Drivers of large model cars and rock crawlers, and builders of small walking robots, need a stronger steering or joint actuator that drops into the mounts they already have. The product is a standard-size brushless digital servo: it turns its output to the angle that a radio receiver commands and holds it there. It works outdoors in splashes, mud and dust, but is not submerged. Loads come in bursts, with stalls when a wheel jams.

The maker is a small precision machine shop. Its finest stock gear hob is module 0.3, and it cannot grind bores under 3 mm.

| Need | Target or limit |
|---|---|
| Volume | 3,000 a year |
| Works cost | under 60 euros |
| Stall torque | 46 kg cm (4.6 N m) at 14 V |
| Working load | 13 kg on a 20 mm arm, a quarter of the time, 15 s on end |
| Holding without pause | 1 N m |
| Speed, unloaded | 600 degrees/s at 14 V |
| Travel | 180 degrees |
| Supply | 11.1 to 15 V; about 64 W peak at 14 V |
| Power plug (given) | two-way, 2.5 mm pitch, 3 A continuous |
| Receiver plug (given) | three-way, 2.54 mm pitch |
| Mount (given) | bay for a 40 x 20 mm body, 8 mm free at the lead end; four 4.5 mm holes on 48 x 10 mm; mounting face 26 mm above the base |
| Output (given) | axis 10 mm from the body's middle, toward the leads; 25-tooth, 5.9 mm spline for a horn socket 4 mm deep; M3 horn screw |
| Height over all | 47 mm at most |
| Mass with leads | 90 g at most |

---

**What the load asks of the motor**

The 13 kg on a 20 mm arm is 13 x 9.81 x 0.02 = 2.55 N m. Stall is 4.6 N m, and 600 degrees/s is 100 rpm. The 20 mm body sets the motor: a bought 17 x 16.8 mm brushless type in a 17.05 mm bore leaves about 1.07 mm of wall behind the case's outer grooves, and 0.8 mm at the bore's lead-in.

At 2,350 rpm/V it gives 60 / (2π x 2,350) = 4.06 mN m per ampere. With a 303:1 train at an assumed 75% efficiency, 5 A makes 20.3 mN m at the rotor and 4.6 N m at the output gear. At 14 V the ideal free speed is 32,900 rpm, or 652 degrees/s at the output, which leaves some room for friction.

**Four stages folded onto three axes**

Three equal stages would need about 6.7:1 each. At 11 mm centres the last wheel would then have a pitch diameter of 22 x 6.7 / 7.7 = 19.1 mm, which leaves less than 0.5 mm a side for tooth tips and walls in a 20 mm body. So there are four stages: 8:50, 11:47, 9:34 and 11:33.

Strung in a row, their centres take 3 x 8.7 + 11 = 37.1 mm of the 40 mm body, before adding the outer wheels' radii. I fold the train instead. Gears 1 and 3 turn on one centre pin, and gear 2 stands above the motor pinion on the motor's axis. The motor fills the space below.

Folding makes gear 2 a hat. Its drum covers a fixed tower that bridges the motor pinion and carries the far pin. The drum passes 0.37 mm from gear 3's pinion.

**Teeth from stock hobs**

The first two stages use module 0.3, the finest in stock; the third has 0.4 and the last 0.5, as the force grows. At stall the last mesh carries 4.6 N m / 8.25 mm = 557 N over 3.95 mm of face.

All gears are case-hardened 16MnCr5. A hob cannot cut a small pinion right up against a larger wheel, so gears 1 to 3 are each a pinion pressed into a wheel. Wheel bores are ground. Pinion bores are too small for that, so they are broached before hardening, slightly oversize, because the press closes them. The motor pinion slips onto a flatted shaft with retaining compound.

**A pin bent by two meshes**

Gear 3's two tooth forces point the same way: 557 N from the output wheel and, with 7% lost in the last mesh, 1.65 N m / 6.8 mm = 243 N from gear 2, about 800 N together. The centre pin is therefore 1.99 mm thick. At the far pin's 1.47 mm its bending stress would be 2.5 times as high. Both pins are hardened, ground 100Cr6. The centre pin stands still in two reamed phosphor bronze bushes, one in the case and one in the cover.

**The output between two bronze bushes**

The output gear runs in two phosphor bronze bushes, 10 mm across. The upper one, 2.5 mm long, sits in the cover. The lower one, 2.45 mm long, sits inside the gear and turns on a hardened steel sleeve, 7 mm across, bonded round a post of the case. Gear 1 passes 0.2 mm from the shoulder at the post's foot and 0.4 mm from the post itself, so the post cannot grow by much.

Ball bearings in these seats would be the design's weakest link. At stall the tooth force is 557 / cos 20 = 593 N, and the lower bearing takes 593 x 6.0 / 8.0 = about 447 N of it. The horn's 230 N acts 4.65 mm beyond the upper bearing. In the worst pose it adds 230 x 4.65 / 8.0 = 134 N below, about 580 N in all, and in the opposite pose the upper bearing sees about 510 N. The static rating of a 6 x 10 x 2.5 mm ball bearing is about 220 N. The bushes bear 580 N / (7 x 2.45 mm) = 34 MPa below and 510 N / (6 x 2.5 mm) = 34 MPa above. Phosphor bronze yields only above 100 MPa, so it stands a stall; its wear is a matter for tests.

The post is hollow, and a potentiometer's blade rises through it into a slot in the gear. A magnet and sensor chip would avoid the wiper's wear but need a second small board under the output. The bought potentiometer needs three wires. Its slit blade springs in the slot, so the angle is read without play. A 2 mm dowel on the gear meets the ends of a track in the cover at 105 degrees either way, 15 beyond the commanded travel.

**A case that spreads heat**

Holding 1.2 N m at the output gear takes 1.30 A. At 80 °C the winding's 2.45 ohm becomes about 3.03, and 1.30² x 3.03 ohm is about 5 W. The case has about 60 cm² of surface; at 15 W/m²K it sheds that at 55 K above the air. In 20 °C air that is 75 °C, and bare metal so hot burns a hand that takes hold of it. So the top cover carries a hot-surface mark, 12 mm high, where it shows with the servo in its mount. It is engraved 0.2 mm deep after anodising, and stands out in bright metal. The instructions, still to be written, must warn the user to let the servo cool before touching it. A moulded plastic case would keep much of the heat near the motor and give the pins and bearings softer seats.

Die-cast aluminium would spread the heat too. But three dies at, say, 10,000 euros each put 10 euros on each of the first year's servos, a sixth of the cost aim, and the seats would still need milling. So the three case pieces are milled from 6061-T6 and anodised. The middle piece is cut from both ends, with all gear axes but the motor's in one clamping. Six grooves round each end add only about 6% of surface.

**Keeping splashes out**

A 0.4 mm cord lies round the spigot of the top cover and another round the lip of the bottom cover, each squeezed to 0.3 mm. The shaft has an O-ring above its bearing. The top screws stand inside the case seal, so each has its own small ring. One moulded nitrile grommet takes all four wires.

**Board and leads**

A 0.8 mm FR4 board lies under the motor, 0.8 mm from its end cap, and is soldered straight to the motor's pins. A lug on the motor sits in a notch in the case, takes the motor's torque and lines up the pins. A die-cut PET film insulates the bottom cover.

The controller allows 4.6 A from the supply for 2 s, then 2.9 A, which the 3 A plug can bear. Its program, which sets these limits, isn't in the model yet. No wire crosses a moving joint. The sensor wires loop inside the case, so they can be plugged in before the board goes home.

**Order of assembly and service**

The centre pin's lower bush and the far pin are pressed into the case first. From below go the bonded motor, the sensor, the board with its leads, the grommet and the bottom cover. From above, gear 1 slides under the tower's nose. Then the steel sleeve is bonded round the post, and the centre pin goes in. Gear 2, the output gear and gear 3 follow, then grease and the top cover. Six screws open the train for service. The motor is bonded and soldered, so it is not a service part. Nor is gear 1: the bonded sleeve overhangs it and keeps it in the case.

**Check against the brief**

- Stall torque: missed by the estimate. The motor and ratio give 4.6 N m at the output gear if the train reaches 75%. The output's bushes carry about 800 N between them, and at a friction of 0.1 cost 0.1 x 800 N x 3.3 mm = 0.26 N m, which leaves 4.34 N m at the horn, or about 4.0 with the winding at 80 °C, where 14 V drives only 4.6 A. For 4.6 N m there the train must reach 79% cool and 86% hot, which is to be tested. If it doesn't, a stronger motor within the 64 W or a higher ratio has to be worked out; the model has neither. I estimate tooth contact above 3,000 MPa, so repeated stalls will wear the teeth. Even the working load brings over 2,200 MPa, and case-hardened steel lasts at about 1,500, so the last two stages need wider teeth or larger pinions.
- Working load: too hot by the estimate. With about 0.15 N m of friction in the output's bushes the motor needs 2.70 N m / (303 x 0.75 x 4.06 mN m) = 2.9 A and, at 80 °C, makes 26 W, or 6.5 W on average at a quarter of the time. The case sheds 5 W, so the controller would cut the current; a motor of lower resistance or better cooling has to be found. In their worst poses the lower bush bears 320 N / (7 x 2.45 mm) = 19 MPa and the upper one 280 N / (6 x 2.5 mm) = 19 MPa, where ball bearings would be loaded past their 220 N. How the bushes wear, and how much of the stall torque their friction takes, is to be tested.
- Holding 1 N m: to be tested; the estimate is 1.2 N m at the output gear. Friction in its bushes takes about 0.07 N m, which leaves about 1.1 N m at the horn.
- Speed: to be tested; 652 degrees/s before friction.
- Travel: met, 180 degrees, inside the stops' 210.
- Supply and peak draw: to be tested; the controller's limit gives 4.6 A x 14 V = 64 W.
- Plugs, mount and output: met at the given sizes, except that a horn 4 mm deep clears the cover by only 0.1 mm, which tolerances can use up; the spline must stand higher. The grommet takes 5.2 mm of the 8 mm allowed; whether the wires can turn within the other 2.8 mm is to be tested.
- Height: met, 42 mm of the 47 to the spline's tip.
- Mass: to be weighed. I aimed for 71 g; the pieces with plugs add up to about 81 g, which leaves 9 g for wires, the board's components, solder and grease.
- Splashes and dust: to be tested.
- Volume: 3,000 a year suits milling and stock hobs, with no casting dies.
- Works cost: not costed; machining and bought parts must be priced against the 60 euros. Stock hobs, milled case pieces, and a bought motor and sensor serve it.

design.py (build123d, millimetres) builds the pieces and their assembly, and ends with product, the parts list, where each made piece names the folder of its shop programs. Its other words: bodies: what moves as one, the first standing still; joins: how the copies of a body hold; joints: a tree, each at 0 in the pose drawn; couples: gears, screws, belts and cables; cables: drawn only; order: each copy with the way it comes from, and how far; show: about six seconds of the product at work; stands: false if it is held, hung or bolted down; mounted: what a wall, door or bench holds; yearly: how many are made in a year; spec: the ratings, loads, sizes and flows of such a product; drives: what moves each axis; tools: tool points with their payload. Part 1 of 2:

FILE: design.py
"""Standard-size 12 V brushless servo, 46 kg cm: machined aluminium case, four steel spur stages, 25-tooth spline."""

import math
from collections import namedtuple

from build123d import *

# The servo's own frame: X along the case toward the leads, Z from the base toward the spline.
# The three case pieces share that origin; a name ending in _Z is a height above the base.

# ---- Case, outside
LENGTH, WIDTH, HEIGHT, CORNER_R = 40, 20, 37, 2
BOTTOM_SEAM_Z, TOP_SEAM_Z = 2.5, 30
EAR_SPAN, EAR_WIDTH, EAR_Z, EAR_T, EAR_R, EAR_BLEND = 54, 18, 26, 2.5, 2, 8
EAR_PITCH, EAR_HOLE, EAR_SLOT, EAR_SLOT_R = (48, 10), 4.5, 2.5, 0.4  # standard servo mounting, 48 x 10
GROOVES, GROOVE_Z, GROOVE_PITCH, GROOVE_W, GROOVE_DEPTH = 6, 7, 3.14, 1.6, 0.4
GROOVE_LONG, GROOVE_SHORT, GROOVE_CUTTER = 15.4, 5.6, 16
TOP_CHAMFER, BOTTOM_CHAMFER, EDGE_BREAK = 0.6, 0.3, 0.2
BOSS_D, BOSS_H, BOSS_BEVEL = 13.2, 0.85, 0.7
HOT_MARK_AT, HOT_MARK_R, HOT_MARK_LINE, HOT_MARK_DEPTH = (-7, -2), 8, 0.6, 0.2  # engraved after anodising, so that bright metal shows

# ---- Case screws, tightened to 0.25 N m: 620 N each, and 190 MPa on the aluminium round a screw's seal
SCREW_D, SCREW_PITCH, SCREW_HOLE, HEAD_D, HEAD_H, HEAD_ROUND, HEAD_DOME = 2, 0.4, 2.2, 3.4, 1.6, 0.5, 0.7
SOCKET_AF, SOCKET_DEPTH, SOCKET_MOUTH = 1.5, 1.1, 1.8
CORNER_SCREW, SIDE_SCREW, BOTTOM_SCREW, SENSOR_SCREW = 10, 14, 6, 4  # lengths
CORNER_X, CORNER_Y, SIDE_X, SIDE_Y = 17.5, 7.5, 3.2, 7.75
CORNERS = [(i * CORNER_X, j * CORNER_Y) for i, j in ((1, 1), (-1, 1), (-1, -1), (1, -1))]
SIDES = [(SIDE_X, SIDE_Y), (SIDE_X, -SIDE_Y)]
RECESS_R, SIDE_RECESS_R, TOP_RECESS_Z, BOTTOM_RECESS_Z = 1.9, 1.8, 35.1, 1.6
THREAD_SPARE = 0.7  # tapped beyond a screw's tip

# ---- Fits
PIN_PLAY, PUSH_FIT, GLUE_GAP, END_PLAY, PRESS, LIGHT_PRESS = 0.03, 0.01, 0.02, 0.05, 0.02, 0.01
LEAD_IN, SMALL_LEAD_IN = 0.3, 0.15  # the small one where the wall is under 1 mm

# ---- Gear train, 303 : 1; teeth and pins run in a PAO grease with MoS2, friction 0.08
Gear = namedtuple("Gear", "module teeth shift addendum", defaults=[1])
PRESSURE_ANGLE, BACKLASH = 20, 0.015  # thinned on each gear
MOTOR_PINION, FIRST_WHEEL = Gear(0.3, 8, 0.55, 0.85), Gear(0.3, 50, -0.55, 0.9)
FIRST_PINION, SECOND_WHEEL = Gear(0.3, 11, 0.5, 0.9), Gear(0.3, 47, -0.5)
# The last two meshes have 2.2 and 3.95 of face; their tooth roots bear 550 MPa at the rated torque and 1000 MPa at stall
SECOND_PINION, THIRD_WHEEL = Gear(0.4, 9, 0.55, 0.9), Gear(0.4, 34, -0.29)
THIRD_PINION, OUTPUT_WHEEL = Gear(0.5, 11, 0.35), Gear(0.5, 33, -0.35)
OUTPUT_X, LAST_CENTRES, FIRST_CENTRES = 10, 11, 8.7
CENTRE_X = OUTPUT_X - LAST_CENTRES
FAR_X = CENTRE_X - FIRST_CENTRES
BUSH_BORE, FAR_BORE = 2, 1.5
CENTRE_PIN_D, FAR_PIN_D = BUSH_BORE - PUSH_FIT, FAR_BORE - PIN_PLAY
CENTRE_BORE = CENTRE_PIN_D + PIN_PLAY  # the pin stands still in its reamed bushes, and the pinions run on it
FIRST_PRESS, SECOND_PRESS, THIRD_PRESS = 0.025, 0.03, 0.04  # pinion in wheel
FIRST_CLOSURE, SECOND_CLOSURE, THIRD_CLOSURE = 0.02, 0.015, 0.015  # each wheel closes its pinion's bore, which is broached so much larger
FIRST_PINION_BORE, SECOND_PINION_BORE, THIRD_PINION_BORE = CENTRE_BORE + FIRST_CLOSURE, FAR_BORE + SECOND_CLOSURE, CENTRE_BORE + THIRD_CLOSURE
CENTRE_PIN, FAR_PIN, FAR_PIN_Z = 13.9, 8, 27.9
BUSH_D, BUSH_H, DECK_BUSH_Z = 3.8, 2.4, 22.3
FIRST_WHEEL_T, FIRST_BORE, FIRST_PINION_H = 0.9, 3.6, 2.55
HAT_Z, HAT_RIM_T, HAT_H, HAT_ROOF, HAT_FLOAT, DRUM_D, DRUM_BORE, SECOND_BORE, SECOND_PINION_H = 25.9, 1.2, 5.4, 1.35, 0.2, 9.8, 8, 3.8, 3.85
THIRD_WHEEL_T, THIRD_BORE, THIRD_PINION_H, THIRD_PROUD = 2.2, 5.9, 6.5, 0.05
MOTOR_PINION_Z, MOTOR_PINION_H = 24.4, 1.9
FIRST_Z = DECK_BUSH_Z + BUSH_H + END_PLAY
SECOND_PINION_Z = HAT_Z + HAT_H - HAT_ROOF
THIRD_Z = FIRST_Z + FIRST_PINION_H + END_PLAY
THIRD_WHEEL_Z = THIRD_Z + THIRD_PINION_H - THIRD_PROUD - THIRD_WHEEL_T
COVER_BUSH_Z = THIRD_Z + THIRD_PINION_H + END_PLAY

# The output's bearings are plain bronze bushes, one round its journal and one round the post's steel sleeve; they bear 34 MPa at stall
BEARING_BORE, BEARING_D, BEARING_W, POST_SLEEVE_D, RELIEF_D, BEARING_CHAMFER = 6, 10, 2.5, 7, 8.8, 0.1
OUTPUT_Z, UPPER_BEARING_Z, TIP_Z, JOURNAL_PLAY, OUTPUT_FLOAT = 26.1, 34.1, 42, 0.01, 0.15
COLLAR_Z = UPPER_BEARING_Z - OUTPUT_FLOAT  # the gear floats between its bearings by more than the 0.1 that the stack can stray
HUB_D, HUB_H, OUTPUT_FACE, COLLAR_D, COLLAR_R, HUB_RELIEF = 12, 1, 4.2, 7, 0.5, 0.5
SPLINE_TEETH, SPLINE_D, SPLINE_ROOT, SPLINE_LAND, SPLINE_L, SPLINE_RUN_OUT, SPLINE_BEVEL = 25, 5.9, 5.3, 0.12, 4.6, 0.6, 0.35  # standard 25T horn spline, for a socket 4 deep
HORN_THREAD, HORN_PITCH, HORN_DEPTH, HORN_DRILLED = 3, 0.5, 5, 6.5  # M3 horn screw; its depths
SLOT_W, SLOT_L, SLOT_DEPTH = 2, 5, 2.4  # takes the sensor's blade
STOP_PIN_D, STOP_PIN_L, STOP_PIN_R, STOP_PIN_HOLE, STOP_PIN_SUNK = 2, 5, 6, 2.05, 2.3
TRAVEL, HARD_STOP, STOP_TRACK_W, HORN_R = 90, 105, 3, 20

# ---- Gear deck
DECK_Z, DECK_STEP_Z, LEDGE_Z, RIM_T = 24.4, 26.4, 28.3, 0.5
BAY_W, BAY_FLOOR_L, BAY_END, BAY_CUT, BAY_R = 18.1, 35, 18.3, 4.9, 2
POST_Z, POST_HOLE, SHOULDER_D, FIRST_WHEEL_ROOM = 28.9, 3.9, 8.2, 15.6
ANODISING = 0.01  # what the coat adds to a diameter
POST_D = BEARING_BORE - JOURNAL_PLAY - ANODISING
TOWER_D, TOWER_NOSE_D, TOWER_RING_D, TOWER_RING_H, TOWER_BLEND, TOWER_BORE, TOWER_ROOF_Z = 6.8, 2.8, 2.6, 0.3, 1.1, 4.2, 27.4
TOWER_Z = SECOND_PINION_Z - HAT_FLOAT / 2

# ---- Top cover, inside
SPIGOT_H, SPIGOT_PLAY = 1.6, 0.03
ROOM_END_X, GEAR_ROOM_W, OUTPUT_ROOM_D, GEAR_ROOM_Z = -10.3, 16.6, 17.55, 31.6
UPPER_ROOM_W, BEARING_WAY_D, UPPER_ROOM_Z = 14.7, 10.8, 34.3
ROOF_ROOM_W, ROOF_ROOM_X, ROOF_RIB, ROOF_R, ROOF_Z = 12.4, -2.4, 2.4, 1.1, 36
CENTRE_BOSS_D, FAR_BOSS_D, FAR_THRUST_D, FAR_HOLE_Z = 6.4, 5, 3, 36
BEARING_RELIEF, SHAFT_SEAL_SEAT, SHAFT_SEAL_ROOM, SHAFT_HOLE = 0.1, 7, 0.75, 6.2

# ---- Underside of the middle case, bottom cover and seals
WALL, MOUTH_CUT, MOUTH_R, BOARD_LEDGE, WIRE_BAY_Z, MOTOR_LEAD_IN = 1.2, 5.2, 2, 0.6, 7.5, 0.25
SENSOR_BAY_X, SENSOR_BAY_R, SENSOR_BAY_Z = 0.2, 3.2, 17.5
FLOOR_T, LIP_Z, LIP_T, LIP_PLAY, FILM_T, FILM_PLAY = 1, 3.5, 0.7, 0.04, 0.2, 0.3
# Each case seal lies in a groove round its cover's spigot or lip; the case wall squeezes it by 25%, and it fills 84% of the groove.
CORD, GLAND, GLAND_W, TOP_SEAL_Z, BOTTOM_SEAL_Z, SHAFT_CORD = 0.4, 0.3, 0.5, 29.05, 2.85, 0.6
SCREW_CORD, SCREW_SEAL_SEAT = 0.3, (2.7, 0.25)  # the top screws stand inside the case seal, so each has a ring under its head

# ---- Motor, sensor and board
MOTOR_D, MOTOR_L, MOTOR_FACE_Z, MOTOR_PLAY, MOTOR_CHAMFER, MOTOR_BOSS = 17, 16.8, 22, 0.05, 0.4, (4, 1.6)
MOTOR_SHAFT, SHAFT_NOSE, NOSE_FLAT = 1.5, 1, 0.1
MOTOR_LUG, MOTOR_LUG_Z, LUG_NOTCH_Z = (2, 2.5, 3), 6.2, 9.5  # in its notch it takes the motor's torque, and lines the pins up with the board
MAGNET_D, MAGNET_L, AIR_GAP, MOTOR_CAP, MOTOR_PIN_R, MOTOR_PIN_L = 7, 12, 0.3, 2.5, 5.75, 2.2
PHASE_PINS, PHASE_PIN_D, PHASE_HOLE = [(FAR_X + MOTOR_PIN_R, y) for y in (-4.2, 0, 4.2)], 0.8, 1
HALL_PINS, HALL_PIN_D, HALL_HOLE = [(FAR_X - MOTOR_PIN_R, 1.6 * k) for k in range(-2, 3)], 0.5, 0.7
POT_D, POT_H, POT_PLAY, POT_FLANGE, POT_SCREW_Y, POT_EAR_D, POT_SHAFT = 9, 5, 0.1, 0.8, 6.4, 3.2, 3.6
POT_LUGS, POT_LUG = [(-3.2, 2.2 * k) for k in (-1, 0, 1)], (0.3, 1, 2)
BLADE_Z, BLADE_GRIP, BLADE_SLIT = 31.2, 0.08, (0.4, 6)
BOARD_Z, BOARD_T, BOARD_PLAY, BOARD_END_X = 3.6, 0.8, 0.15, 13.6
POWER_PADS, POWER_HOLE = [(10.6, 1.2), (10.6, -1.2)], 1
SIGNAL_PADS, WIRE_HOLE = [(12.4, 2.7), (12.4, -2.7)], 0.7
SENSOR_SOCKET_AT, SENSOR_SOCKET, SENSOR_PLUG_NOSE, SENSOR_PLUG_H, SENSOR_PITCH = (9.9, -5.85), (5, 2.9, 4.25), (4, 2.1, 3), 5, 1  # JST SH, three ways

# ---- Grommet, leads and plugs
GROMMET_Z, FLANGE, FLANGE_T, FLANGE_R, FLANGE_ROUND = 4.1, (7.4, 5.5), 1.5, 0.8, 0.4
SLEEVE, SLEEVE_L, SLEEVE_R, SLEEVE_TAPER = (5.3, 4.5), 3.7, 1.2, 0.1
NECK, NECK_SQUEEZE, GROMMET_LIP, GROMMET_LIP_T, WIRE_PITCH = (4.6, 4.2), 0.3, 0.9, 1.2, 1.8  # NECK is the slot in the case
POWER_WIRE, SIGNAL_WIRE, SENSOR_WIRE = 1.4, 1.3, 0.6
POWER_PLUG, POWER_PLUG_PITCH = (19, 7, 4), 2.5  # JST RCY
SIGNAL_PLUG, SIGNAL_PLUG_PITCH = (14, 7.8, 2.6), 2.54  # JR receiver plug

ON_BASE = (Align.CENTER, Align.CENTER, Align.MIN)
UNDER = (Align.CENTER, Align.CENTER, Align.MAX)


def level(z):
    return Plane.XY.offset(z)


def round_edges(part, d, z):
    """The full circles of diameter d at height z."""
    return [e for e in part.edges().filter_by(GeomType.CIRCLE) if e.is_closed and math.isclose(e.radius, d / 2, abs_tol=1e-4) and math.isclose(e.arc_center.Z, z, abs_tol=1e-4)]


# ---------------------------------------------------------------- outlines

def case_outline(inset=0.0):
    with BuildSketch() as outline:
        RectangleRounded(LENGTH - 2 * inset, WIDTH - 2 * inset, CORNER_R - inset)
    return outline.sketch


def ear_outline():
    """Both ears, blended into the corners of the case; each mounting hole is open to the end."""
    with BuildSketch() as outline:
        add(case_outline())
        RectangleRounded(EAR_SPAN, EAR_WIDTH, EAR_R)
        fillet([v for v in outline.vertices() if math.isclose(abs(v.Y), EAR_WIDTH / 2) and abs(v.X) < LENGTH / 2], EAR_BLEND)
        with GridLocations(*EAR_PITCH, 2, 2):
            Circle(EAR_HOLE / 2, mode=Mode.SUBTRACT)
        with GridLocations(EAR_SPAN, EAR_PITCH[1], 2, 2):
            Rectangle(EAR_SPAN - EAR_PITCH[0], EAR_SLOT, mode=Mode.SUBTRACT)
        fillet([v for v in outline.vertices() if math.isclose(abs(abs(v.Y) - EAR_PITCH[1] / 2), EAR_SLOT / 2)], EAR_SLOT_R)
    return outline.sketch


def groove_floor():
    """The floor of a cooling groove round the cable end; it runs out on both sides with the cutter's curve."""
    run_out = math.sqrt(GROOVE_DEPTH * (GROOVE_CUTTER - GROOVE_DEPTH))
    x, y = LENGTH / 2 - GROOVE_DEPTH, WIDTH / 2 - GROOVE_DEPTH
    long_x, short_x = LENGTH / 2 - GROOVE_LONG, LENGTH / 2 - GROOVE_SHORT
    with BuildLine() as floor:
        RadiusArc((long_x, -WIDTH / 2), (long_x + run_out, -y), GROOVE_CUTTER / 2)
        FilletPolyline((long_x + run_out, -y), (x, -y), (x, y), (short_x + run_out, y), radius=CORNER_R - GROOVE_DEPTH)
        RadiusArc((short_x + run_out, y), (short_x, WIDTH / 2), GROOVE_CUTTER / 2)
    return floor.wire()


def groove_outline():
    long_x, short_x, x, y = LENGTH / 2 - GROOVE_LONG, LENGTH / 2 - GROOVE_SHORT, LENGTH / 2 + 1, WIDTH / 2 + 1
    floor = groove_floor()
    with BuildSketch() as outline:
        with BuildLine():
            add(floor)
            Polyline((short_x, WIDTH / 2), (short_x, y), (x, y), (x, -y), (long_x, -y), (long_x, -WIDTH / 2))
        make_face()
    return outline.sketch


def recessed_outline(sides):
    """A cover's outer face: the case less the open recesses of the screw heads."""
    with BuildSketch() as outline:
        add(case_outline())
        reach = 2 * RECESS_R
        with GridLocations(2 * (CORNER_X + RECESS_R), 2 * (CORNER_Y + RECESS_R), 2, 2):
            RectangleRounded(2 * reach, 2 * reach, RECESS_R, mode=Mode.SUBTRACT)
        with Locations([(x, y + math.copysign(RECESS_R, y)) for x, y in sides]):
            if sides:
                SlotCenterToCenter(reach, 2 * SIDE_RECESS_R, rotation=90, mode=Mode.SUBTRACT)
    return outline.sketch


def gear_bay():
    """Round at the output gear; at the far end it leaves lugs for the corner screws."""
    y = BAY_W / 2
    with BuildSketch() as outline:
        with BuildLine():
            FilletPolyline((OUTPUT_X, y), (BAY_CUT - BAY_END, y), (-BAY_END, y - BAY_CUT), (-BAY_END, BAY_CUT - y), (BAY_CUT - BAY_END, -y), (OUTPUT_X, -y), radius=BAY_R)
            ThreePointArc((OUTPUT_X, -y), (OUTPUT_X + y, 0), (OUTPUT_X, y))
        make_face()
    return outline.sketch


def gear_bay_floor():
    with BuildSketch() as outline:
        SlotOverall(BAY_FLOOR_L, BAY_W)
    return outline.sketch


def tower_outline():
    """Hollowed toward the first wheel, but for a nose round the far pin."""
    with BuildSketch() as outline:
        with Locations((FAR_X, 0)):
            Circle(TOWER_D / 2)
        with Locations((CENTRE_X, 0)):
            Circle(FIRST_WHEEL_ROOM / 2, mode=Mode.SUBTRACT)
        with Locations((FAR_X, 0)):
            Circle(TOWER_NOSE_D / 2)
        fillet([v for v in outline.vertices() if 0.1 < abs(v.Y) < TOWER_NOSE_D / 2], TOWER_BLEND)
    return outline.sketch


def shoulder_outline():
    """Carries the post's sleeve and the lower bush, clear of the first wheel."""
    with BuildSketch() as outline:
        with Locations((OUTPUT_X, 0)):
            Circle(SHOULDER_D / 2)
        with Locations((CENTRE_X, 0)):
            Circle(FIRST_WHEEL_ROOM / 2, mode=Mode.SUBTRACT)
    return outline.sketch


def mouth_cut(inset):
    return MOUTH_CUT - inset * (2 - math.sqrt(2))


def mouth_outline(inset=0.0):
    """The opening under the middle case; its cut corners pass inside the bottom screws."""
    with BuildSketch() as outline:
        Rectangle(LENGTH - 2 * (WALL + inset), WIDTH - 2 * (WALL + inset))
        chamfer(outline.vertices(), mouth_cut(inset))
        fillet(outline.vertices(), MOUTH_R - inset)
    return outline.sketch


def wire_bay():
    """Narrower than the mouth, which leaves a ledge for the board along each side."""
    with BuildSketch() as outline:
        Rectangle(LENGTH - 2 * WALL, WIDTH - 2 * (WALL + BOARD_LEDGE))
        chamfer(outline.vertices(), MOUTH_CUT - BOARD_LEDGE)
        fillet(outline.vertices(), MOUTH_R)
    return outline.sketch


def sensor_bay():
    y = WIDTH / 2 - WALL - BOARD_LEDGE
    with BuildSketch() as outline:
        with BuildLine():
            FilletPolyline((OUTPUT_X, y), (SENSOR_BAY_X, y), (SENSOR_BAY_X, -y), (OUTPUT_X, -y), radius=SENSOR_BAY_R)
            ThreePointArc((OUTPUT_X, -y), (OUTPUT_X + y, 0), (OUTPUT_X, y))
        make_face()
    return outline.sketch


def gear_room():
    """The cover's first level, round the output wheel and the hat."""
    with BuildSketch() as outline:
        SlotCenterPoint(((ROOM_END_X + OUTPUT_X) / 2, 0), (OUTPUT_X, 0), GEAR_ROOM_W)
        with Locations((OUTPUT_X, 0)):
            Circle(OUTPUT_ROOM_D / 2)
    return outline.sketch


def upper_room():
    """The cover's second level: the third wheel, the way to the bearing, and the stop pin's track, whose ends are the hard stops."""
    end = HARD_STOP - math.degrees((STOP_TRACK_W - STOP_PIN_D) / 2 / STOP_PIN_R)
    with BuildLine() as track:
        CenterArc((OUTPUT_X, 0), STOP_PIN_R, -end, 2 * end)
    with BuildSketch() as outline:
        SlotCenterPoint(((ROOM_END_X + CENTRE_X) / 2, 0), (CENTRE_X, 0), UPPER_ROOM_W)
        SlotArc(track.edge(), STOP_TRACK_W)
        with Locations((OUTPUT_X, 0)):
            Circle(BEARING_WAY_D / 2)
    return outline.sketch


def roof_room():
    """The cover's third level, which leaves the two pin bosses and a rib to the bearing seat."""
    with BuildSketch() as outline:
        SlotCenterPoint(((ROOM_END_X + ROOF_ROOM_X) / 2, 0), (ROOF_ROOM_X, 0), ROOF_ROOM_W)
        with Locations((CENTRE_X, 0)):
            Circle(CENTRE_BOSS_D / 2, mode=Mode.SUBTRACT)
            Rectangle(LAST_CENTRES, ROOF_RIB, align=(Align.MIN, Align.CENTER), mode=Mode.SUBTRACT)
        offset(amount=-ROOF_R)
        offset(amount=ROOF_R)
        with Locations((FAR_X, 0)):
            Circle(FAR_BOSS_D / 2, mode=Mode.SUBTRACT)
    return outline.sketch


def hot_mark():
    """The hot-surface sign: three waves over a bar, in a triangle."""
    half = HOT_MARK_LINE / 2
    wave = [(0.3 * math.sin(math.pi * k / 6), 3.2 * k / 12 - 1.2) for k in range(13)]
    with BuildSketch() as mark:
        with Locations(HOT_MARK_AT):
            for r, mode in ((HOT_MARK_R, Mode.ADD), (HOT_MARK_R - 4 * half, Mode.SUBTRACT)):
                Polygon(*[polar(r, math.radians(a)) for a in (90, 210, 330)], align=None, mode=mode)
            Polygon((-3, -2.2 - half), (3, -2.2 - half), (3, -2.2 + half), (-3, -2.2 + half), align=None)
            for x in (-1.7, 0, 1.7):
                Polygon(*[(x + sway + half, y) for sway, y in wave], *[(x + sway - half, y) for sway, y in reversed(wave)], align=None)
    return mark.sketch


def board_outline():
    x, y = LENGTH / 2 - WALL - BOARD_PLAY, WIDTH / 2 - WALL - BOARD_PLAY
    with BuildSketch() as outline:
        Polygon((BOARD_END_X, y), (MOUTH_CUT - x, y), (-x, y - MOUTH_CUT), (-x, MOUTH_CUT - y), (MOUTH_CUT - x, -y), (BOARD_END_X, -y), align=None)
        fillet(outline.vertices(), MOUTH_R)
    return outline.sketch


def tip_d(gear):
    return gear.module * (gear.teeth + 2 * (gear.addendum + gear.shift))


def polar(r, angle):
    return r * math.cos(angle), r * math.sin(angle)


def gear_outline(gear):
    """Involute teeth, one of them centred on +X."""
    alpha = math.radians(PRESSURE_ANGLE)
    base = gear.module * gear.teeth / 2 * math.cos(alpha)
    tip = tip_d(gear) / 2
    root = tip - (1.25 + gear.addendum) * gear.module
    start = max(base, root)
    thickness = math.pi / 2 + 2 * gear.shift * math.tan(alpha) - BACKLASH / gear.module

    def half_angle(r):
        pressure = math.acos(min(base / r, 1))
        return thickness / gear.teeth + math.tan(alpha) - alpha - math.tan(pressure) + pressure

    radii = [start + (tip - start) * f for f in (0, 0.15, 0.4, 0.7, 1)]
    foot, pitch = half_angle(start), 2 * math.pi / gear.teeth
    edges = []
    for a in (k * pitch for k in range(gear.teeth)):
        for side in (-1, 1):
            edges.append(Edge.make_spline([Vector(polar(r, a + side * half_angle(r))) for r in radii]))
            if root < start:
                edges.append(Edge.make_line(polar(root, a + side * foot), polar(start, a + side * foot)))
        edges.append(Edge.make_three_point_arc(polar(tip, a - half_angle(tip)), polar(tip, a), polar(tip, a + half_angle(tip))))
        edges.append(Edge.make_three_point_arc(polar(root, a + foot), polar(root, a + pitch / 2), polar(root, a + pitch - foot)))
    return Face(Wire(edges))


def spline_outline():
    pitch, land = 2 * math.pi / SPLINE_TEETH, SPLINE_LAND / SPLINE_D
    tooth = ((SPLINE_D, -land), (SPLINE_D, land), (SPLINE_ROOT, pitch / 2 - land / 2), (SPLINE_ROOT, pitch / 2 + land / 2))
    with BuildSketch() as outline:
        Polygon(*[polar(d / 2, k * pitch + a) for k in range(SPLINE_TEETH) for d, a in tooth], align=None)
    return outline.sketch


# ---------------------------------------------------------------- case

def make_middle_case():
    with BuildPart() as case:
        extrude(level(BOTTOM_SEAM_Z) * case_outline(), TOP_SEAM_Z - BOTTOM_SEAM_Z)

        # forked ears
        extrude(level(EAR_Z) * ear_outline(), EAR_T, dir=(0, 0, 1))

        # cooling grooves round both ends
        groove = groove_outline()
        for k in range(GROOVES):
            with BuildSketch(level(GROOVE_Z + k * GROOVE_PITCH)):
                with PolarLocations(0, 2):
                    add(groove)
            extrude(amount=GROOVE_W, mode=Mode.SUBTRACT)

        # rim, gear bay and deck
        for outline, z in ((case_outline(RIM_T), LEDGE_Z), (gear_bay(), DECK_STEP_Z), (gear_bay_floor(), DECK_Z)):
            extrude(level(z) * outline, TOP_SEAM_Z - z, dir=(0, 0, 1), mode=Mode.SUBTRACT)
        chamfer(case.faces().sort_by(Axis.Z)[-1].inner_wires()[0].edges(), EDGE_BREAK)

        # post for the lower bearing
        extrude(level(DECK_Z) * shoulder_outline(), OUTPUT_Z - DECK_Z, dir=(0, 0, 1))
        with Locations((OUTPUT_X, 0, DECK_Z)):
            Cylinder(POST_D / 2, POST_Z - DECK_Z, align=ON_BASE)
        chamfer(case.edges().filter_by_position(Axis.Z, POST_Z - 0.01, POST_Z + 0.01), EDGE_BREAK)

        # tower over the motor pinion, with the thrust ring for the hat
        extrude(level(DECK_Z) * tower_outline(), TOWER_Z - TOWER_RING_H - DECK_Z, dir=(0, 0, 1))
        with Locations((FAR_X, 0, TOWER_Z)):
            Cylinder(TOWER_RING_D / 2, TOWER_RING_H, align=UNDER)
            Hole((FAR_PIN_D - LIGHT_PRESS) / 2, TOWER_Z - FAR_PIN_Z)
        with Locations((CENTRE_X, 0, DECK_Z)):
            Cylinder(BUSH_D / 2, DECK_Z - DECK_BUSH_Z, align=UNDER, mode=Mode.SUBTRACT)
        chamfer(round_edges(case, FAR_PIN_D - LIGHT_PRESS, TOWER_Z), SMALL_LEAD_IN)
        chamfer(round_edges(case, BUSH_D, DECK_Z), LEAD_IN)

        # from below: mouth with the seal's lead-in, bays, motor bore and sensor seat
        extrude(level(BOTTOM_SEAM_Z) * mouth_outline(), BOARD_Z + BOARD_T - BOTTOM_SEAM_Z, dir=(0, 0, 1), mode=Mode.SUBTRACT)
        chamfer(case.faces().sort_by(Axis.Z)[0].inner_wires()[0].edges(), EDGE_BREAK)
        for outline, z in ((wire_bay(), WIRE_BAY_Z), (sensor_bay(), SENSOR_BAY_Z)):
            extrude(level(BOARD_Z) * outline, z - BOARD_Z, dir=(0, 0, 1), mode=Mode.SUBTRACT)
        for x, d, z in ((FAR_X, MOTOR_D + MOTOR_PLAY, MOTOR_FACE_Z), (FAR_X, TOWER_BORE, TOWER_ROOF_Z), (OUTPUT_X, POT_D + POT_PLAY, SENSOR_BAY_Z + POT_H), (OUTPUT_X, POST_HOLE, POST_Z)):
            with Locations((x, 0, BOARD_Z)):
                Cylinder(d / 2, z - BOARD_Z, align=ON_BASE, mode=Mode.SUBTRACT)
        chamfer(round_edges(case, POT_D + POT_PLAY, SENSOR_BAY_Z), LEAD_IN)

        # lead-in of the motor bore, and the notch for the motor's lug
        bore = (MOTOR_D + MOTOR_PLAY) / 2
        with Locations((FAR_X, 0, WIRE_BAY_Z)):
            Cylinder(bore + MOTOR_LEAD_IN, WIRE_BAY_Z - BOARD_Z, align=UNDER, mode=Mode.SUBTRACT)
            Cone(bore + MOTOR_LEAD_IN, bore, MOTOR_LEAD_IN, align=ON_BASE, mode=Mode.SUBTRACT)
        with Locations((FAR_X + bore, 0, WIRE_BAY_Z)):
            Box(4 * WALL, MOTOR_LUG[1] + MOTOR_PLAY, LUG_NOTCH_Z - WIRE_BAY_Z, align=ON_BASE, mode=Mode.SUBTRACT)

        # slot for the grommet
        with Locations((LENGTH / 2, 0, GROMMET_Z)):
            Box(4 * WALL, *NECK, mode=Mode.SUBTRACT)

        # tapped holes
        for thread in case_threads():
            (x, y, mouth), end = thread["from"], thread["to"][2]
            with Locations((x, y, (mouth + end) / 2)):
                Cylinder(thread["d"] / 2, abs(end - mouth), mode=Mode.SUBTRACT)
    return case.part


def case_threads():
    """The middle case's tapped holes, each from its mouth to the end of the full thread."""
    rows = ((CORNERS, LEDGE_Z, TOP_RECESS_Z - CORNER_SCREW - THREAD_SPARE),
            (SIDES, DECK_Z, TOP_RECESS_Z - SIDE_SCREW - THREAD_SPARE),
            (CORNERS, BOTTOM_SEAM_Z, BOTTOM_RECESS_Z + BOTTOM_SCREW + THREAD_SPARE),
            ([(OUTPUT_X, POT_SCREW_Y), (OUTPUT_X, -POT_SCREW_Y)], SENSOR_BAY_Z, SENSOR_BAY_Z - POT_FLANGE + SENSOR_SCREW + THREAD_SPARE))
    return [{"male": False, "d": SCREW_D, "pitch": SCREW_PITCH, "from": [x, y, mouth], "to": [x, y, end]} for places, mouth, end in rows for x, y in places]


def make_top_cover():
    with BuildPart() as cover:
        extrude(level(TOP_SEAM_Z) * case_outline(), TOP_RECESS_Z - TOP_SEAM_Z)
        extrude(level(TOP_RECESS_Z) * recessed_outline(SIDES), HEIGHT - TOP_RECESS_Z, dir=(0, 0, 1))
        chamfer(cover.edges().group_by(Axis.Z)[-1], TOP_CHAMFER)
        with Locations((OUTPUT_X, 0, HEIGHT)):
            Cylinder(BOSS_D / 2, BOSS_H, align=ON_BASE)
        chamfer(cover.edges().group_by(Axis.Z)[-1], BOSS_BEVEL)

        # spigot, with the groove for the seal
        extrude(level(TOP_SEAM_Z) * case_outline(RIM_T + SPIGOT_PLAY), -SPIGOT_H)
        chamfer(cover.edges().group_by(Axis.Z)[0], SMALL_LEAD_IN)
        with BuildSketch(level(TOP_SEAL_Z)):
            add(case_outline())
            add(case_outline(RIM_T + GLAND), mode=Mode.SUBTRACT)
        extrude(amount=GLAND_W / 2, both=True, mode=Mode.SUBTRACT)

        # three levels of room for the gears
        spigot_z = TOP_SEAM_Z - SPIGOT_H
        for outline, z in ((gear_room(), GEAR_ROOM_Z), (upper_room(), UPPER_ROOM_Z), (roof_room(), ROOF_Z)):
            extrude(level(spigot_z) * outline, z - spigot_z, dir=(0, 0, 1), mode=Mode.SUBTRACT)

        # seats of the bearing, the shaft seal, the bush and the far pin
        for d, z in cover_steps():
            with Locations((OUTPUT_X, 0, GEAR_ROOM_Z)):
                Cylinder(d / 2, z - GEAR_ROOM_Z, align=ON_BASE, mode=Mode.SUBTRACT)
        with Locations((CENTRE_X, 0, COVER_BUSH_Z)):
            Cylinder(BUSH_D / 2, BUSH_H, align=ON_BASE, mode=Mode.SUBTRACT)
        with Locations((FAR_X, 0, COVER_BUSH_Z)):
            Cylinder(FAR_THRUST_D / 2, UPPER_ROOM_Z - COVER_BUSH_Z, align=ON_BASE)
            Cylinder(FAR_BORE / 2, FAR_HOLE_Z - COVER_BUSH_Z, align=ON_BASE, mode=Mode.SUBTRACT)
        for d, z in ((BEARING_D - LIGHT_PRESS, UPPER_ROOM_Z), (BUSH_D, UPPER_ROOM_Z), (FAR_BORE, COVER_BUSH_Z)):
            chamfer(round_edges(cover, d, z), LEAD_IN)

        with Locations(level(TOP_RECESS_Z)), Locations(CORNERS + SIDES):
            CounterBoreHole(SCREW_HOLE / 2, SCREW_SEAL_SEAT[0] / 2, SCREW_SEAL_SEAT[1], TOP_RECESS_Z - spigot_z)
        extrude(level(HEIGHT) * hot_mark(), HOT_MARK_DEPTH, dir=(0, 0, -1), mode=Mode.SUBTRACT)
    return cover.part


def cover_steps():
    """Diameter and ceiling of each step round the output shaft: bearing seat, relief, seal seat, lip."""
    seat_z = UPPER_BEARING_Z + BEARING_W
    return ((BEARING_D - LIGHT_PRESS, seat_z), (RELIEF_D, seat_z + BEARING_RELIEF), (SHAFT_SEAL_SEAT, seat_z + SHAFT_SEAL_ROOM), (SHAFT_HOLE, HEIGHT + BOSS_H))


def make_bottom_cover():
    with BuildPart() as cover:
        extrude(recessed_outline([]), BOTTOM_RECESS_Z, dir=(0, 0, 1))
        chamfer(cover.edges().group_by(Axis.Z)[0], BOTTOM_CHAMFER)
        extrude(level(BOTTOM_RECESS_Z) * case_outline(), BOTTOM_SEAM_Z - BOTTOM_RECESS_Z)

        # the lip enters the case and ends just under the board's rim; the seal lies in its groove
        extrude(level(BOTTOM_SEAM_Z) * mouth_outline(LIP_PLAY), LIP_Z - BOTTOM_SEAM_Z, dir=(0, 0, 1))
        chamfer(cover.edges().group_by(Axis.Z)[-1], SMALL_LEAD_IN)
        with BuildSketch(level(BOTTOM_SEAL_Z)):
            add(case_outline())
            add(mouth_outline(GLAND), mode=Mode.SUBTRACT)
        extrude(amount=GLAND_W / 2, both=True, mode=Mode.SUBTRACT)
        extrude(level(FLOOR_T) * mouth_outline(LIP_PLAY + LIP_T), BOARD_Z, dir=(0, 0, 1), mode=Mode.SUBTRACT)

        # notches for the grommet's neck and for its lip
        with Locations((LENGTH / 2, 0, GROMMET_Z)):
            Box(4 * WALL, *NECK, mode=Mode.SUBTRACT)
        with Locations((LENGTH / 2, 0, BOTTOM_SEAM_Z)):
            Box(5 * WALL, NECK[0] + 2 * GROMMET_LIP, LIP_Z, align=ON_BASE, mode=Mode.SUBTRACT)
        with Locations(level(BOTTOM_SEAM_Z)), Locations(CORNERS):
            Hole(SCREW_HOLE / 2, BOTTOM_SEAM_Z)
    return cover.part


# ---------------------------------------------------------------- gears

def flat_wheel(gear, thickness, bore):
    with BuildPart() as wheel:
        extrude(gear_outline(gear), thickness, dir=(0, 0, 1))
        Hole(bore / 2)
        chamfer(round_edges(wheel, bore, thickness), SMALL_LEAD_IN)
    return wheel.part


def stepped_pinion(gear, height, bore, seat_d, seat_from, seat_length):
    """Over the seat the teeth are ground down to stubs, which are pressed into the wheel's smooth bore up to their shoulder."""
    with BuildPart() as pinion:
        extrude(gear_outline(gear), height, dir=(0, 0, 1))
        with BuildSketch(level(seat_from)):
            Circle(tip_d(gear))
            Circle(seat_d / 2, mode=Mode.SUBTRACT)
        extrude(amount=seat_length, mode=Mode.SUBTRACT)
        Hole(bore / 2)
        chamfer(round_edges(pinion, bore, 0) + round_edges(pinion, bore, height), SMALL_LEAD_IN)
    return pinion.part


def flatted_bore():
    """Fits the nose of the motor's shaft, whose flat looks toward +X."""
    with BuildSketch() as outline:
        Circle((SHAFT_NOSE + GLUE_GAP) / 2)
        split(bisect_by=Plane.YZ.offset((SHAFT_NOSE + GLUE_GAP) / 2 - NOSE_FLAT), keep=Keep.BOTTOM)
    return outline.sketch


def make_motor_pinion():
    """It slips onto the shaft up to the shoulder; the flat drives it, and retaining compound keeps it on"""
    with BuildPart() as pinion:
        extrude(gear_outline(MOTOR_PINION), MOTOR_PINION_H, dir=(0, 0, 1))
        extrude(flatted_bore(), MOTOR_PINION_H, dir=(0, 0, 1), mode=Mode.SUBTRACT)
        Cone(SHAFT_NOSE / 2 + SMALL_LEAD_IN, 0, SHAFT_NOSE / 2 + SMALL_LEAD_IN, align=ON_BASE, mode=Mode.SUBTRACT)
    return pinion.part


def make_first_wheel():
    return flat_wheel(FIRST_WHEEL, FIRST_WHEEL_T, FIRST_BORE)


def make_first_pinion():
    return stepped_pinion(FIRST_PINION, FIRST_PINION_H, FIRST_PINION_BORE, FIRST_BORE + FIRST_PRESS, 0, FIRST_WHEEL_T)


def make_second_wheel():
    """A hat: its drum covers the tower."""
    with BuildPart() as wheel:
        extrude(gear_outline(SECOND_WHEEL), HAT_RIM_T, dir=(0, 0, 1))
        Cylinder(DRUM_D / 2, HAT_H, align=ON_BASE)
        Cylinder(DRUM_BORE / 2, HAT_H - HAT_ROOF, align=ON_BASE, mode=Mode.SUBTRACT)
        Hole(SECOND_BORE / 2)
        chamfer(round_edges(wheel, DRUM_D, HAT_H), EDGE_BREAK)
        chamfer(round_edges(wheel, SECOND_BORE, HAT_H), SMALL_LEAD_IN)
    return wheel.part


def make_second_pinion():
    return stepped_pinion(SECOND_PINION, SECOND_PINION_H, SECOND_PINION_BORE, SECOND_BORE + SECOND_PRESS, 0, HAT_ROOF)


def make_third_wheel():
    return flat_wheel(THIRD_WHEEL, THIRD_WHEEL_T, THIRD_BORE)


def make_third_pinion():
    seat = THIRD_WHEEL_T + THIRD_PROUD
    return stepped_pinion(THIRD_PINION, THIRD_PINION_H, THIRD_PINION_BORE, THIRD_BORE + THIRD_PRESS, THIRD_PINION_H - seat, seat)


def make_output_gear():
    top, collar, face = TIP_Z - OUTPUT_Z, COLLAR_Z - OUTPUT_Z, HUB_H + OUTPUT_FACE
    with BuildPart() as gear:
        extrude(level(HUB_H) * gear_outline(OUTPUT_WHEEL), OUTPUT_FACE, dir=(0, 0, 1))
        for d, height in ((HUB_D, HUB_H), (COLLAR_D, collar), (BEARING_BORE - JOURNAL_PLAY, top - SPLINE_L)):
            Cylinder(d / 2, height, align=ON_BASE)
        fillet(round_edges(gear, COLLAR_D, face), COLLAR_R)
        extrude(level(top - SPLINE_L) * spline_outline(), SPLINE_L, dir=(0, 0, 1))
        with Locations((0, 0, top - SPLINE_L)):
            Cone((BEARING_BORE - JOURNAL_PLAY) / 2, (SPLINE_ROOT - JOURNAL_PLAY) / 2, SPLINE_RUN_OUT, align=ON_BASE)  # the cutter's run-out
        with BuildSketch(Plane.XZ):
            Polygon((SPLINE_D / 2 - SPLINE_BEVEL, top), (SPLINE_D / 2 + SPLINE_BEVEL, top - 2 * SPLINE_BEVEL), (SPLINE_D / 2 + SPLINE_BEVEL, top), align=None)
        revolve(axis=Axis.Z, mode=Mode.SUBTRACT)

        # underneath: seat of the lower bush, relief over the post and its sleeve, slot for the sensor's blade
        Cylinder((BEARING_D - LIGHT_PRESS) / 2, BEARING_W, align=ON_BASE, mode=Mode.SUBTRACT)
        Cylinder(RELIEF_D / 2, BEARING_W + HUB_RELIEF, align=ON_BASE, mode=Mode.SUBTRACT)
        chamfer(round_edges(gear, BEARING_D - LIGHT_PRESS, 0), LEAD_IN)
        with BuildSketch(level(BEARING_W + HUB_RELIEF)):
            SlotOverall(SLOT_L, SLOT_W)
        extrude(amount=SLOT_DEPTH, mode=Mode.SUBTRACT)
        chamfer(gear.faces().filter_by_position(Axis.Z, BEARING_W + HUB_RELIEF - 0.01, BEARING_W + HUB_RELIEF + 0.01).filter_by(Plane.XY)[0].inner_wires()[0].edges(), LEAD_IN)

        with Locations((STOP_PIN_R, 0, face)):
            Cylinder(STOP_PIN_HOLE / 2, STOP_PIN_SUNK, align=UNDER, mode=Mode.SUBTRACT)
        with Locations((0, 0, top)):
            CounterSinkHole(HORN_THREAD / 2, HORN_THREAD / 2 + EDGE_BREAK, HORN_DEPTH, 90)
            Hole((HORN_THREAD - HORN_PITCH) / 2, HORN_DRILLED)
    return gear.part


def plain_pin(d, length, bevel):
    with BuildPart() as pin:
        Cylinder(d / 2, length, align=ON_BASE)
        chamfer(pin.edges().filter_by(GeomType.CIRCLE), bevel)
    return pin.part


def make_centre_pin():
    return plain_pin(CENTRE_PIN_D, CENTRE_PIN, LEAD_IN)


def make_far_pin():
    return plain_pin(FAR_PIN_D, FAR_PIN, LEAD_IN)


def make_pin_bush():
    with BuildPart() as bush:
        Cylinder((BUSH_D + PRESS) / 2, BUSH_H, align=ON_BASE)
        Hole(BUSH_BORE / 2)
        chamfer(bush.edges().filter_by(GeomType.CIRCLE), SMALL_LEAD_IN)
    return bush.part


def plain_bush(d, bore, length):
    with BuildPart() as bush:
        Cylinder(d / 2, length, align=ON_BASE)
        Hole(bore / 2)
        chamfer(bush.edges().filter_by(GeomType.CIRCLE), BEARING_CHAMFER)
    return bush.part


def make_upper_bush():
    """The light press closes its bore by 0.01 at most, which leaves 0.02 of play; so with the lower bush."""
    return plain_bush(BEARING_D, BEARING_BORE - JOURNAL_PLAY + PIN_PLAY, BEARING_W)


def make_lower_bush():
    """Shorter than its seat, so that it clears the shoulder of the post."""
    return plain_bush(BEARING_D, POST_SLEEVE_D + PIN_PLAY, BEARING_W - END_PLAY)


def make_post_sleeve():
    return plain_bush(POST_SLEEVE_D, BEARING_BORE, BEARING_W)


# ---------------------------------------------------------------- board, insulator, grommet

def board_holes():
    return ((PHASE_PINS, PHASE_HOLE), (HALL_PINS, HALL_HOLE), (POWER_PADS, POWER_HOLE), (SIGNAL_PADS, WIRE_HOLE))


def make_control_board():
    with BuildPart() as board:
        extrude(board_outline(), BOARD_T, dir=(0, 0, 1))
        for places, d in board_holes():
            with Locations(places):
                Hole(d / 2)
    return board.part


def make_insulator():
    with BuildPart() as film:
        extrude(mouth_outline(LIP_PLAY + LIP_T + FILM_PLAY), FILM_T, dir=(0, 0, 1))
    return film.part


def wire_holes():
    """The power pair lies above the command pair."""
    with BuildSketch() as outline:
        for d, side in ((POWER_WIRE, 1), (SIGNAL_WIRE, -1)):
            with Locations((0, side * WIRE_PITCH / 2)), GridLocations(WIRE_PITCH, 0, 2, 1):
                Circle(d / 2)
    return outline.sketch


def make_grommet():
    """Z runs outward along the leads from the case's end face; Y is the servo's height."""
    with BuildPart() as grommet:
        with BuildSketch():
            RectangleRounded(*FLANGE, FLANGE_R)
        extrude(amount=FLANGE_T)
        fillet(grommet.edges().group_by(Axis.Z)[-1], FLANGE_ROUND)
        for z, taper in ((FLANGE_T, 0), (FLANGE_T + SLEEVE_L, SLEEVE_TAPER)):
            with BuildSketch(level(z)):
                RectangleRounded(SLEEVE[0] - 2 * taper, SLEEVE[1] - 2 * taper, SLEEVE_R - taper)
        loft()

        # the case squeezes the neck, which seals it and grips the four wires; the lip hooks behind the wall at the top and on both sides
        Box(NECK[0] + NECK_SQUEEZE, NECK[1] + NECK_SQUEEZE, WALL, align=UNDER)
        with BuildSketch(level(-WALL)):
            Rectangle(*NECK)
            with Locations((0, BOTTOM_SEAM_Z - GROMMET_Z)):
                Rectangle(NECK[0] + 2 * GROMMET_LIP, GROMMET_Z + NECK[1] / 2 + GROMMET_LIP - BOTTOM_SEAM_Z, align=(Align.CENTER, Align.MIN))
        extrude(amount=-GROMMET_LIP_T)
        extrude(wire_holes(), FLANGE_T + SLEEVE_L, both=True, mode=Mode.SUBTRACT)
    return grommet.part


# ---------------------------------------------------------------- bought parts

def socket_screw(length, rounding=HEAD_ROUND):
    with BuildPart() as screw:
        Cylinder(HEAD_D / 2, HEAD_H, align=ON_BASE)
        fillet(screw.edges().sort_by(Axis.Z)[-1], rounding)
        Cylinder(SCREW_D / 2, length, align=UNDER)
        chamfer(screw.edges().sort_by(Axis.Z)[0], EDGE_BREAK)
        with BuildSketch(level(HEAD_H)):
            RegularPolygon(SOCKET_AF / 2, 6, major_radius=False)
        extrude(amount=-SOCKET_DEPTH, mode=Mode.SUBTRACT)
        with Locations((0, 0, HEAD_H)):
            Cone(0, SOCKET_MOUTH / 2, SOCKET_MOUTH / 2, align=UNDER, mode=Mode.SUBTRACT)
    return screw.part


def make_corner_screw():
    return socket_screw(CORNER_SCREW, HEAD_DOME)


def make_side_screw():
    return socket_screw(SIDE_SCREW)


def make_bottom_screw():
    return socket_screw(BOTTOM_SCREW)


def make_sensor_screw():
    return socket_screw(SENSOR_SCREW)


def make_stop_pin():
    return plain_pin(STOP_PIN_D, STOP_PIN_L, EDGE_BREAK)


def make_motor_stator():  # can, winding and end caps; the front face is at z = 0
    with BuildPart() as stator:
        Cylinder(MOTOR_D / 2, MOTOR_L, align=UNDER)
        chamfer(stator.edges().filter_by(GeomType.CIRCLE), MOTOR_CHAMFER)
        with Locations((MOTOR_D / 2, 0, MOTOR_LUG_Z - MOTOR_FACE_Z)):
            Box(*MOTOR_LUG, align=ON_BASE)
        chamfer(stator.edges().filter_by(Axis.X).group_by(Axis.Z)[-1], MOTOR_CHAMFER)
        Cylinder(MOTOR_BOSS[0] / 2, MOTOR_BOSS[1], align=ON_BASE)
        with Locations((0, 0, -MOTOR_CAP + END_PLAY)):
            Cylinder(MAGNET_D / 2 + AIR_GAP, MAGNET_L + 2 * END_PLAY, align=UNDER, mode=Mode.SUBTRACT)
        Hole((MOTOR_SHAFT + PIN_PLAY) / 2)
        for pins, d in ((PHASE_PINS, PHASE_PIN_D), (HALL_PINS, HALL_PIN_D)):
            with Locations([(x - FAR_X, y, -MOTOR_L) for x, y in pins]):
                Cylinder(d / 2, MOTOR_PIN_L, align=UNDER)
    return stator.part


def make_motor_rotor():
    with BuildPart() as rotor:
        with Locations((0, 0, -MOTOR_CAP)):
            Cylinder(MAGNET_D / 2, MAGNET_L, align=UNDER)
        Cylinder(MOTOR_SHAFT / 2, MOTOR_L, align=UNDER)
        Cylinder(MOTOR_SHAFT / 2, MOTOR_PINION_Z - MOTOR_FACE_Z, align=ON_BASE)
        Cylinder(SHAFT_NOSE / 2, MOTOR_PINION_Z + MOTOR_PINION_H - MOTOR_FACE_Z, align=ON_BASE)
        chamfer(rotor.edges().sort_by(Axis.Z)[-1], SMALL_LEAD_IN)
        with Locations((SHAFT_NOSE - NOSE_FLAT, 0, MOTOR_PINION_Z - MOTOR_FACE_Z)):
            Box(SHAFT_NOSE, SHAFT_NOSE, MOTOR_PINION_H, align=ON_BASE, mode=Mode.SUBTRACT)
    return rotor.part


def make_sensor_body():  # the flange bears on the case at z = 0
    with BuildPart() as body:
        with BuildSketch():
            Circle(POT_D / 2)
            SlotCenterToCenter(2 * POT_SCREW_Y, POT_EAR_D, rotation=90)
            with Locations((0, POT_SCREW_Y), (0, -POT_SCREW_Y)):
                Circle(SCREW_HOLE / 2, mode=Mode.SUBTRACT)
        extrude(amount=-POT_FLANGE)
        Cylinder(POT_D / 2, POT_H - POT_PLAY, align=ON_BASE)
        chamfer(body.edges().sort_by(Axis.Z)[-1], 2 * EDGE_BREAK)
        Cylinder((POT_SHAFT + PIN_PLAY) / 2, POT_H, align=ON_BASE, mode=Mode.SUBTRACT)
        with Locations([(x, y, -POT_FLANGE) for x, y in POT_LUGS]):
            Box(*POT_LUG, align=UNDER)
    return body.part


def make_sensor_shaft():
    """The blade is slit, and springs in the output gear's slot, so that the angle is read without backlash."""
    top, blade = BLADE_Z - SENSOR_BAY_Z, SLOT_W + BLADE_GRIP
    with BuildPart() as shaft:
        with Locations((0, 0, END_PLAY)):
            Cylinder(POT_SHAFT / 2, top - END_PLAY, align=ON_BASE)
        with Locations((0, 0, OUTPUT_Z + BEARING_W + HUB_RELIEF - SMALL_LEAD_IN - SENSOR_BAY_Z)), GridLocations(0, blade + POT_SHAFT, 1, 2):
            Box(POT_SHAFT, POT_SHAFT, top, align=ON_BASE, mode=Mode.SUBTRACT)
        chamfer(shaft.edges().group_by(Axis.Z)[-1], LEAD_IN)
        with Locations((0, 0, top)):
            Box(2 * POT_SHAFT, *BLADE_SLIT, align=UNDER, mode=Mode.SUBTRACT)
    return shaft.part


def plug_nose(grip=0.0):
    """Two bevelled corners key the sensor's plug."""
    with BuildSketch() as outline:
        Rectangle(SENSOR_PLUG_NOSE[0] + grip, SENSOR_PLUG_NOSE[1] + grip)
        chamfer(outline.vertices().group_by(Axis.Y)[-1], 2 * EDGE_BREAK)
    return outline.sketch


def make_sensor_socket():
    with BuildPart() as socket:
        Box(*SENSOR_SOCKET, align=ON_BASE)
        extrude(level(SENSOR_SOCKET[2]) * plug_nose(), SENSOR_PLUG_NOSE[2], dir=(0, 0, -1), mode=Mode.SUBTRACT)
        chamfer(socket.faces().sort_by(Axis.Z)[-1].inner_wires()[0].edges(), SMALL_LEAD_IN)
    return socket.part

def make_sensor_plug():  # its shoulder bears on the socket at z = 0
    head = SENSOR_PLUG_H - SENSOR_PLUG_NOSE[2]
    with BuildPart() as plug:
        extrude(plug_nose(PRESS), SENSOR_PLUG_NOSE[2], dir=(0, 0, -1))
        chamfer(plug.edges().group_by(Axis.Z)[0], SMALL_LEAD_IN)
        Box(*SENSOR_SOCKET[:2], head, align=ON_BASE)
        with Locations((0, 0, head)), GridLocations(SENSOR_PITCH, 0, 3, 1):
            Box(SENSOR_WIRE, 2 * SENSOR_WIRE, head / 2, align=UNDER, mode=Mode.SUBTRACT)
    return plug.part


def cord_along(outline):
    path = outline.wire()
    with BuildPart() as seal:
        with BuildSketch(Plane(path @ 0, z_dir=path % 0)):
            Circle(CORD / 2)
        sweep(path=path)
    return seal.part


def make_top_seal():
    return cord_along(case_outline(RIM_T + GLAND / 2))


def make_bottom_seal():  # both ends butt on the grommet's lip
    ring = cord_along(mouth_outline(GLAND / 2))
    with BuildPart() as seal:
        add(ring)
        with Locations((LENGTH / 2, 0)):
            Box(4 * WALL, NECK[0] + 2 * GROMMET_LIP, NECK[1], mode=Mode.SUBTRACT)
    return seal.part


def make_shaft_seal():
    with BuildPart() as seal:
        Torus((BEARING_BORE + SHAFT_SEAL_SEAT) / 4, SHAFT_CORD / 2)
    return seal.part


def make_screw_seal():
    with BuildPart() as seal:
        Torus((SCREW_D + SCREW_CORD) / 2, SCREW_CORD / 2)
    return seal.part


def make_power_plug():
    """Pin housing; the wires enter at x = 0, and two bevelled corners key the mouth."""
    length, width, height = POWER_PLUG
    with BuildPart() as plug:
        Box(length, width, height, align=(Align.MIN, Align.CENTER, Align.MIN))
        chamfer(plug.edges().filter_by(Axis.X).group_by(Axis.Z)[-1], height / 5)
        with BuildSketch(Plane.YZ.offset(length)) as mouth:
            with Locations((0, height / 2)):
                Rectangle(width - 1.4, height - 1.4)
            chamfer(mouth.vertices().group_by(Axis.Y)[-1], height / 8)
        extrude(amount=-length / 2, mode=Mode.SUBTRACT)
        with BuildSketch(Plane.YZ.offset(length / 2)):
            with Locations((0, height / 2)), GridLocations(POWER_PLUG_PITCH, 0, 2, 1):
                Rectangle(0.7, 0.7)
        extrude(amount=length / 3)
        with BuildSketch(Plane.YZ):
            with Locations((0, height / 2)), GridLocations(POWER_PLUG_PITCH, 0, 2, 1):
                Rectangle(1.9, 1.9)
        extrude(amount=2, mode=Mode.SUBTRACT)
    return plug.part


def make_signal_plug():
    """Socket housing; the wires enter at x = 0, and two bevelled corners key it."""
    length, width, height = SIGNAL_PLUG
    with BuildPart() as plug:
        Box(length, width, height, align=(Align.MIN, Align.CENTER, Align.MIN))
        chamfer(plug.edges().filter_by(Axis.X).group_by(Axis.Z)[-1], height / 5)
        for x, size, depth in ((0, 1.6, 2), (length, 0.9, -length / 2)):
            with BuildSketch(Plane.YZ.offset(x)):
                with Locations((0, height / 2)), GridLocations(SIGNAL_PLUG_PITCH, 0, 3, 1):
                    Rectangle(size, size)
            extrude(amount=depth, mode=Mode.SUBTRACT)
    return plug.part


# ---------------------------------------------------------------- pose and leads

LEAN = math.atan2((EAR_SPAN - LENGTH) / 2, EAR_Z - BOTTOM_CHAMFER)
SERVO = Plane(origin=(0, 0, EAR_SPAN / 2 * math.cos(LEAN) - EAR_Z * math.sin(LEAN)), x_dir=(-math.sin(LEAN), 0, math.cos(LEAN)), z_dir=(math.cos(LEAN), 0, math.sin(LEAN)))

POWER_ROUTE = [(-7, 0, 49), (-14, -1, 56), (-24, -3, 61), (-38, -6, 61), (-48, -11, 49), (-50, -21, 27), (-50, -33, 9), (-58, -45, 2), (-72, -45, 2), (-77, -34, 2), (-77, -21, 2)]
SIGNAL_ROUTE = [(-9, -1, 47.5), (-17, -5, 50), (-26, -10, 48.5), (-36, -17, 38), (-39, -27, 21), (-38, -42, 6), (-46, -60, 2), (-68, -68, 2), (-89, -57, 2), (-93, -38, 2), (-88, -22, 2)]
POWER_PLUG_AT, SIGNAL_PLUG_AT = Location((-77, -10, 0), 90), Location((-87, -10, 0), 90)
SIGNAL_TURNS, LEAD_STEP = 11, 5.5
SENSOR_LOOP, SENSOR_LOOP_PITCH, SENSOR_BEND = (2.2, 6.8), 0.7, 1.9


def place(x=0.0, y=0.0, z=0.0, turn=0.0, flip=False):
    """A place in the servo's own frame."""
    return SERVO.location * Location((x, y, z), (180 * flip, 0, turn))


def point(x, y, z):
    return list(SERVO.from_local_coords((x, y, z)))


def way(x, y, z):
    return list(SERVO.x_dir * x + SERVO.y_dir * y + SERVO.z_dir * z)


def on_case(at, heading):
    return ["case", point(*at), list(Vector(way(*heading)).normalized())]


def lead(d, colours, height, pads, inner, route, plug_at, plug, way_pitch, turns):
    """Two wires side by side, or twisted: from their pads on the board, through the grommet, to their plug."""
    mouth_x, exit_x = LENGTH / 2 - WALL - GROMMET_LIP_T, LENGTH / 2 + FLANGE_T + SLEEVE_L
    end, into = plug_at.position + Vector(0, 0, plug[2] / 2), Vector(0, 1, 0)
    line = Edge.make_spline([Vector(point(exit_x, 0, height)), *map(Vector, route), end], tangents=[SERVO.x_dir, into])
    steps = round(line.length / LEAD_STEP)
    frames, across = [], SERVO.y_dir
    for k in range(steps + 1):
        along = line % (k / steps)
        across = (across - along * across.dot(along)).normalized()
        frames.append((line @ (k / steps), along, across, along.cross(across)))
    twist = 2 * math.pi * turns + math.atan2(frames[-1][3].X, frames[-1][2].X)
    (hump_x, hump_y, hump_z), pad_z = inner, BOARD_Z + BOARD_T * (inner[2] > BOARD_Z)
    cables = []
    for side, colour, (pad_x, pad_y) in zip((1, -1), colours, pads):
        through = [on_case((pad_x, pad_y, pad_z), (hump_x - pad_x, side * hump_y - pad_y, 2 * (hump_z - pad_z))),
                   on_case((hump_x, side * hump_y, hump_z), (mouth_x - pad_x, side * WIRE_PITCH / 2 - pad_y, 0)),
                   *(on_case((x, side * WIRE_PITCH / 2, height), (1, 0, 0)) for x in (mouth_x, exit_x))]
        for k, (centre, along, u, v) in enumerate(frames[1:-2], 1):
            a = twist * k / steps
            out, round_about = u * math.cos(a) + v * math.sin(a), v * math.cos(a) - u * math.sin(a)
            through.append(["case", list(centre + out * (side * d / 2)), list((along + round_about * (side * d / 2 * twist / line.length)).normalized())])
        through.append(["case", list(end + Vector(side * way_pitch / 2, 1.5, 0)), list(into)])
        cables.append({"d": d, "finish": colour, "through": through})
    return cables


def sensor_wires():
    """Each loops 25 mm or more round the sensor bay, so that the plug goes into its socket while the board is still outside the case"""
    lug_z, plug_z = SENSOR_BAY_Z - POT_FLANGE - POT_LUG[2], BOARD_Z + BOARD_T + SENSOR_SOCKET[2] + SENSOR_PLUG_H - SENSOR_PLUG_NOSE[2]
    z, (socket_x, plug_y), cables = (lug_z + plug_z) / 2, SENSOR_SOCKET_AT, []
    for k, colour, (lug_x, lug_y) in zip((-1, 0, 1), ("red plastic", "yellow plastic", "green plastic"), reversed(POT_LUGS)):
        x, plug_x = OUTPUT_X + lug_x, socket_x + k * SENSOR_PITCH
        loop_x, loop_y = SENSOR_LOOP[0] - k * SENSOR_LOOP_PITCH, SENSOR_LOOP[1] + k * SENSOR_LOOP_PITCH
        corners = ((x, lug_y), (loop_x, lug_y), (loop_x, loop_y), (plug_x, loop_y), (plug_x, plug_y))
        path = FilletPolyline((x, lug_y, lug_z), *((*c, z) for c in corners), (plug_x, plug_y, plug_z), radius=SENSOR_BEND).wire()
        steps = round(path.length / SENSOR_BEND)
        cables.append({"d": SENSOR_WIRE, "finish": colour, "through": [on_case(path @ (i / steps), path % (i / steps)) for i in range(steps + 1)]})
    return cables


if __name__ == "__main__":
    corner_screw, side_screw, bottom_screw, sensor_screw = make_corner_screw(), make_side_screw(), make_bottom_screw(), make_sensor_screw()
    bush, screw_seal = make_pin_bush(), make_screw_seal()
    assembly = Compound(children=[
        place() * make_middle_case(),  # Middle case-1
        place() * make_top_cover(),  # Top cover-1
        place() * make_bottom_cover(),  # Bottom cover-1
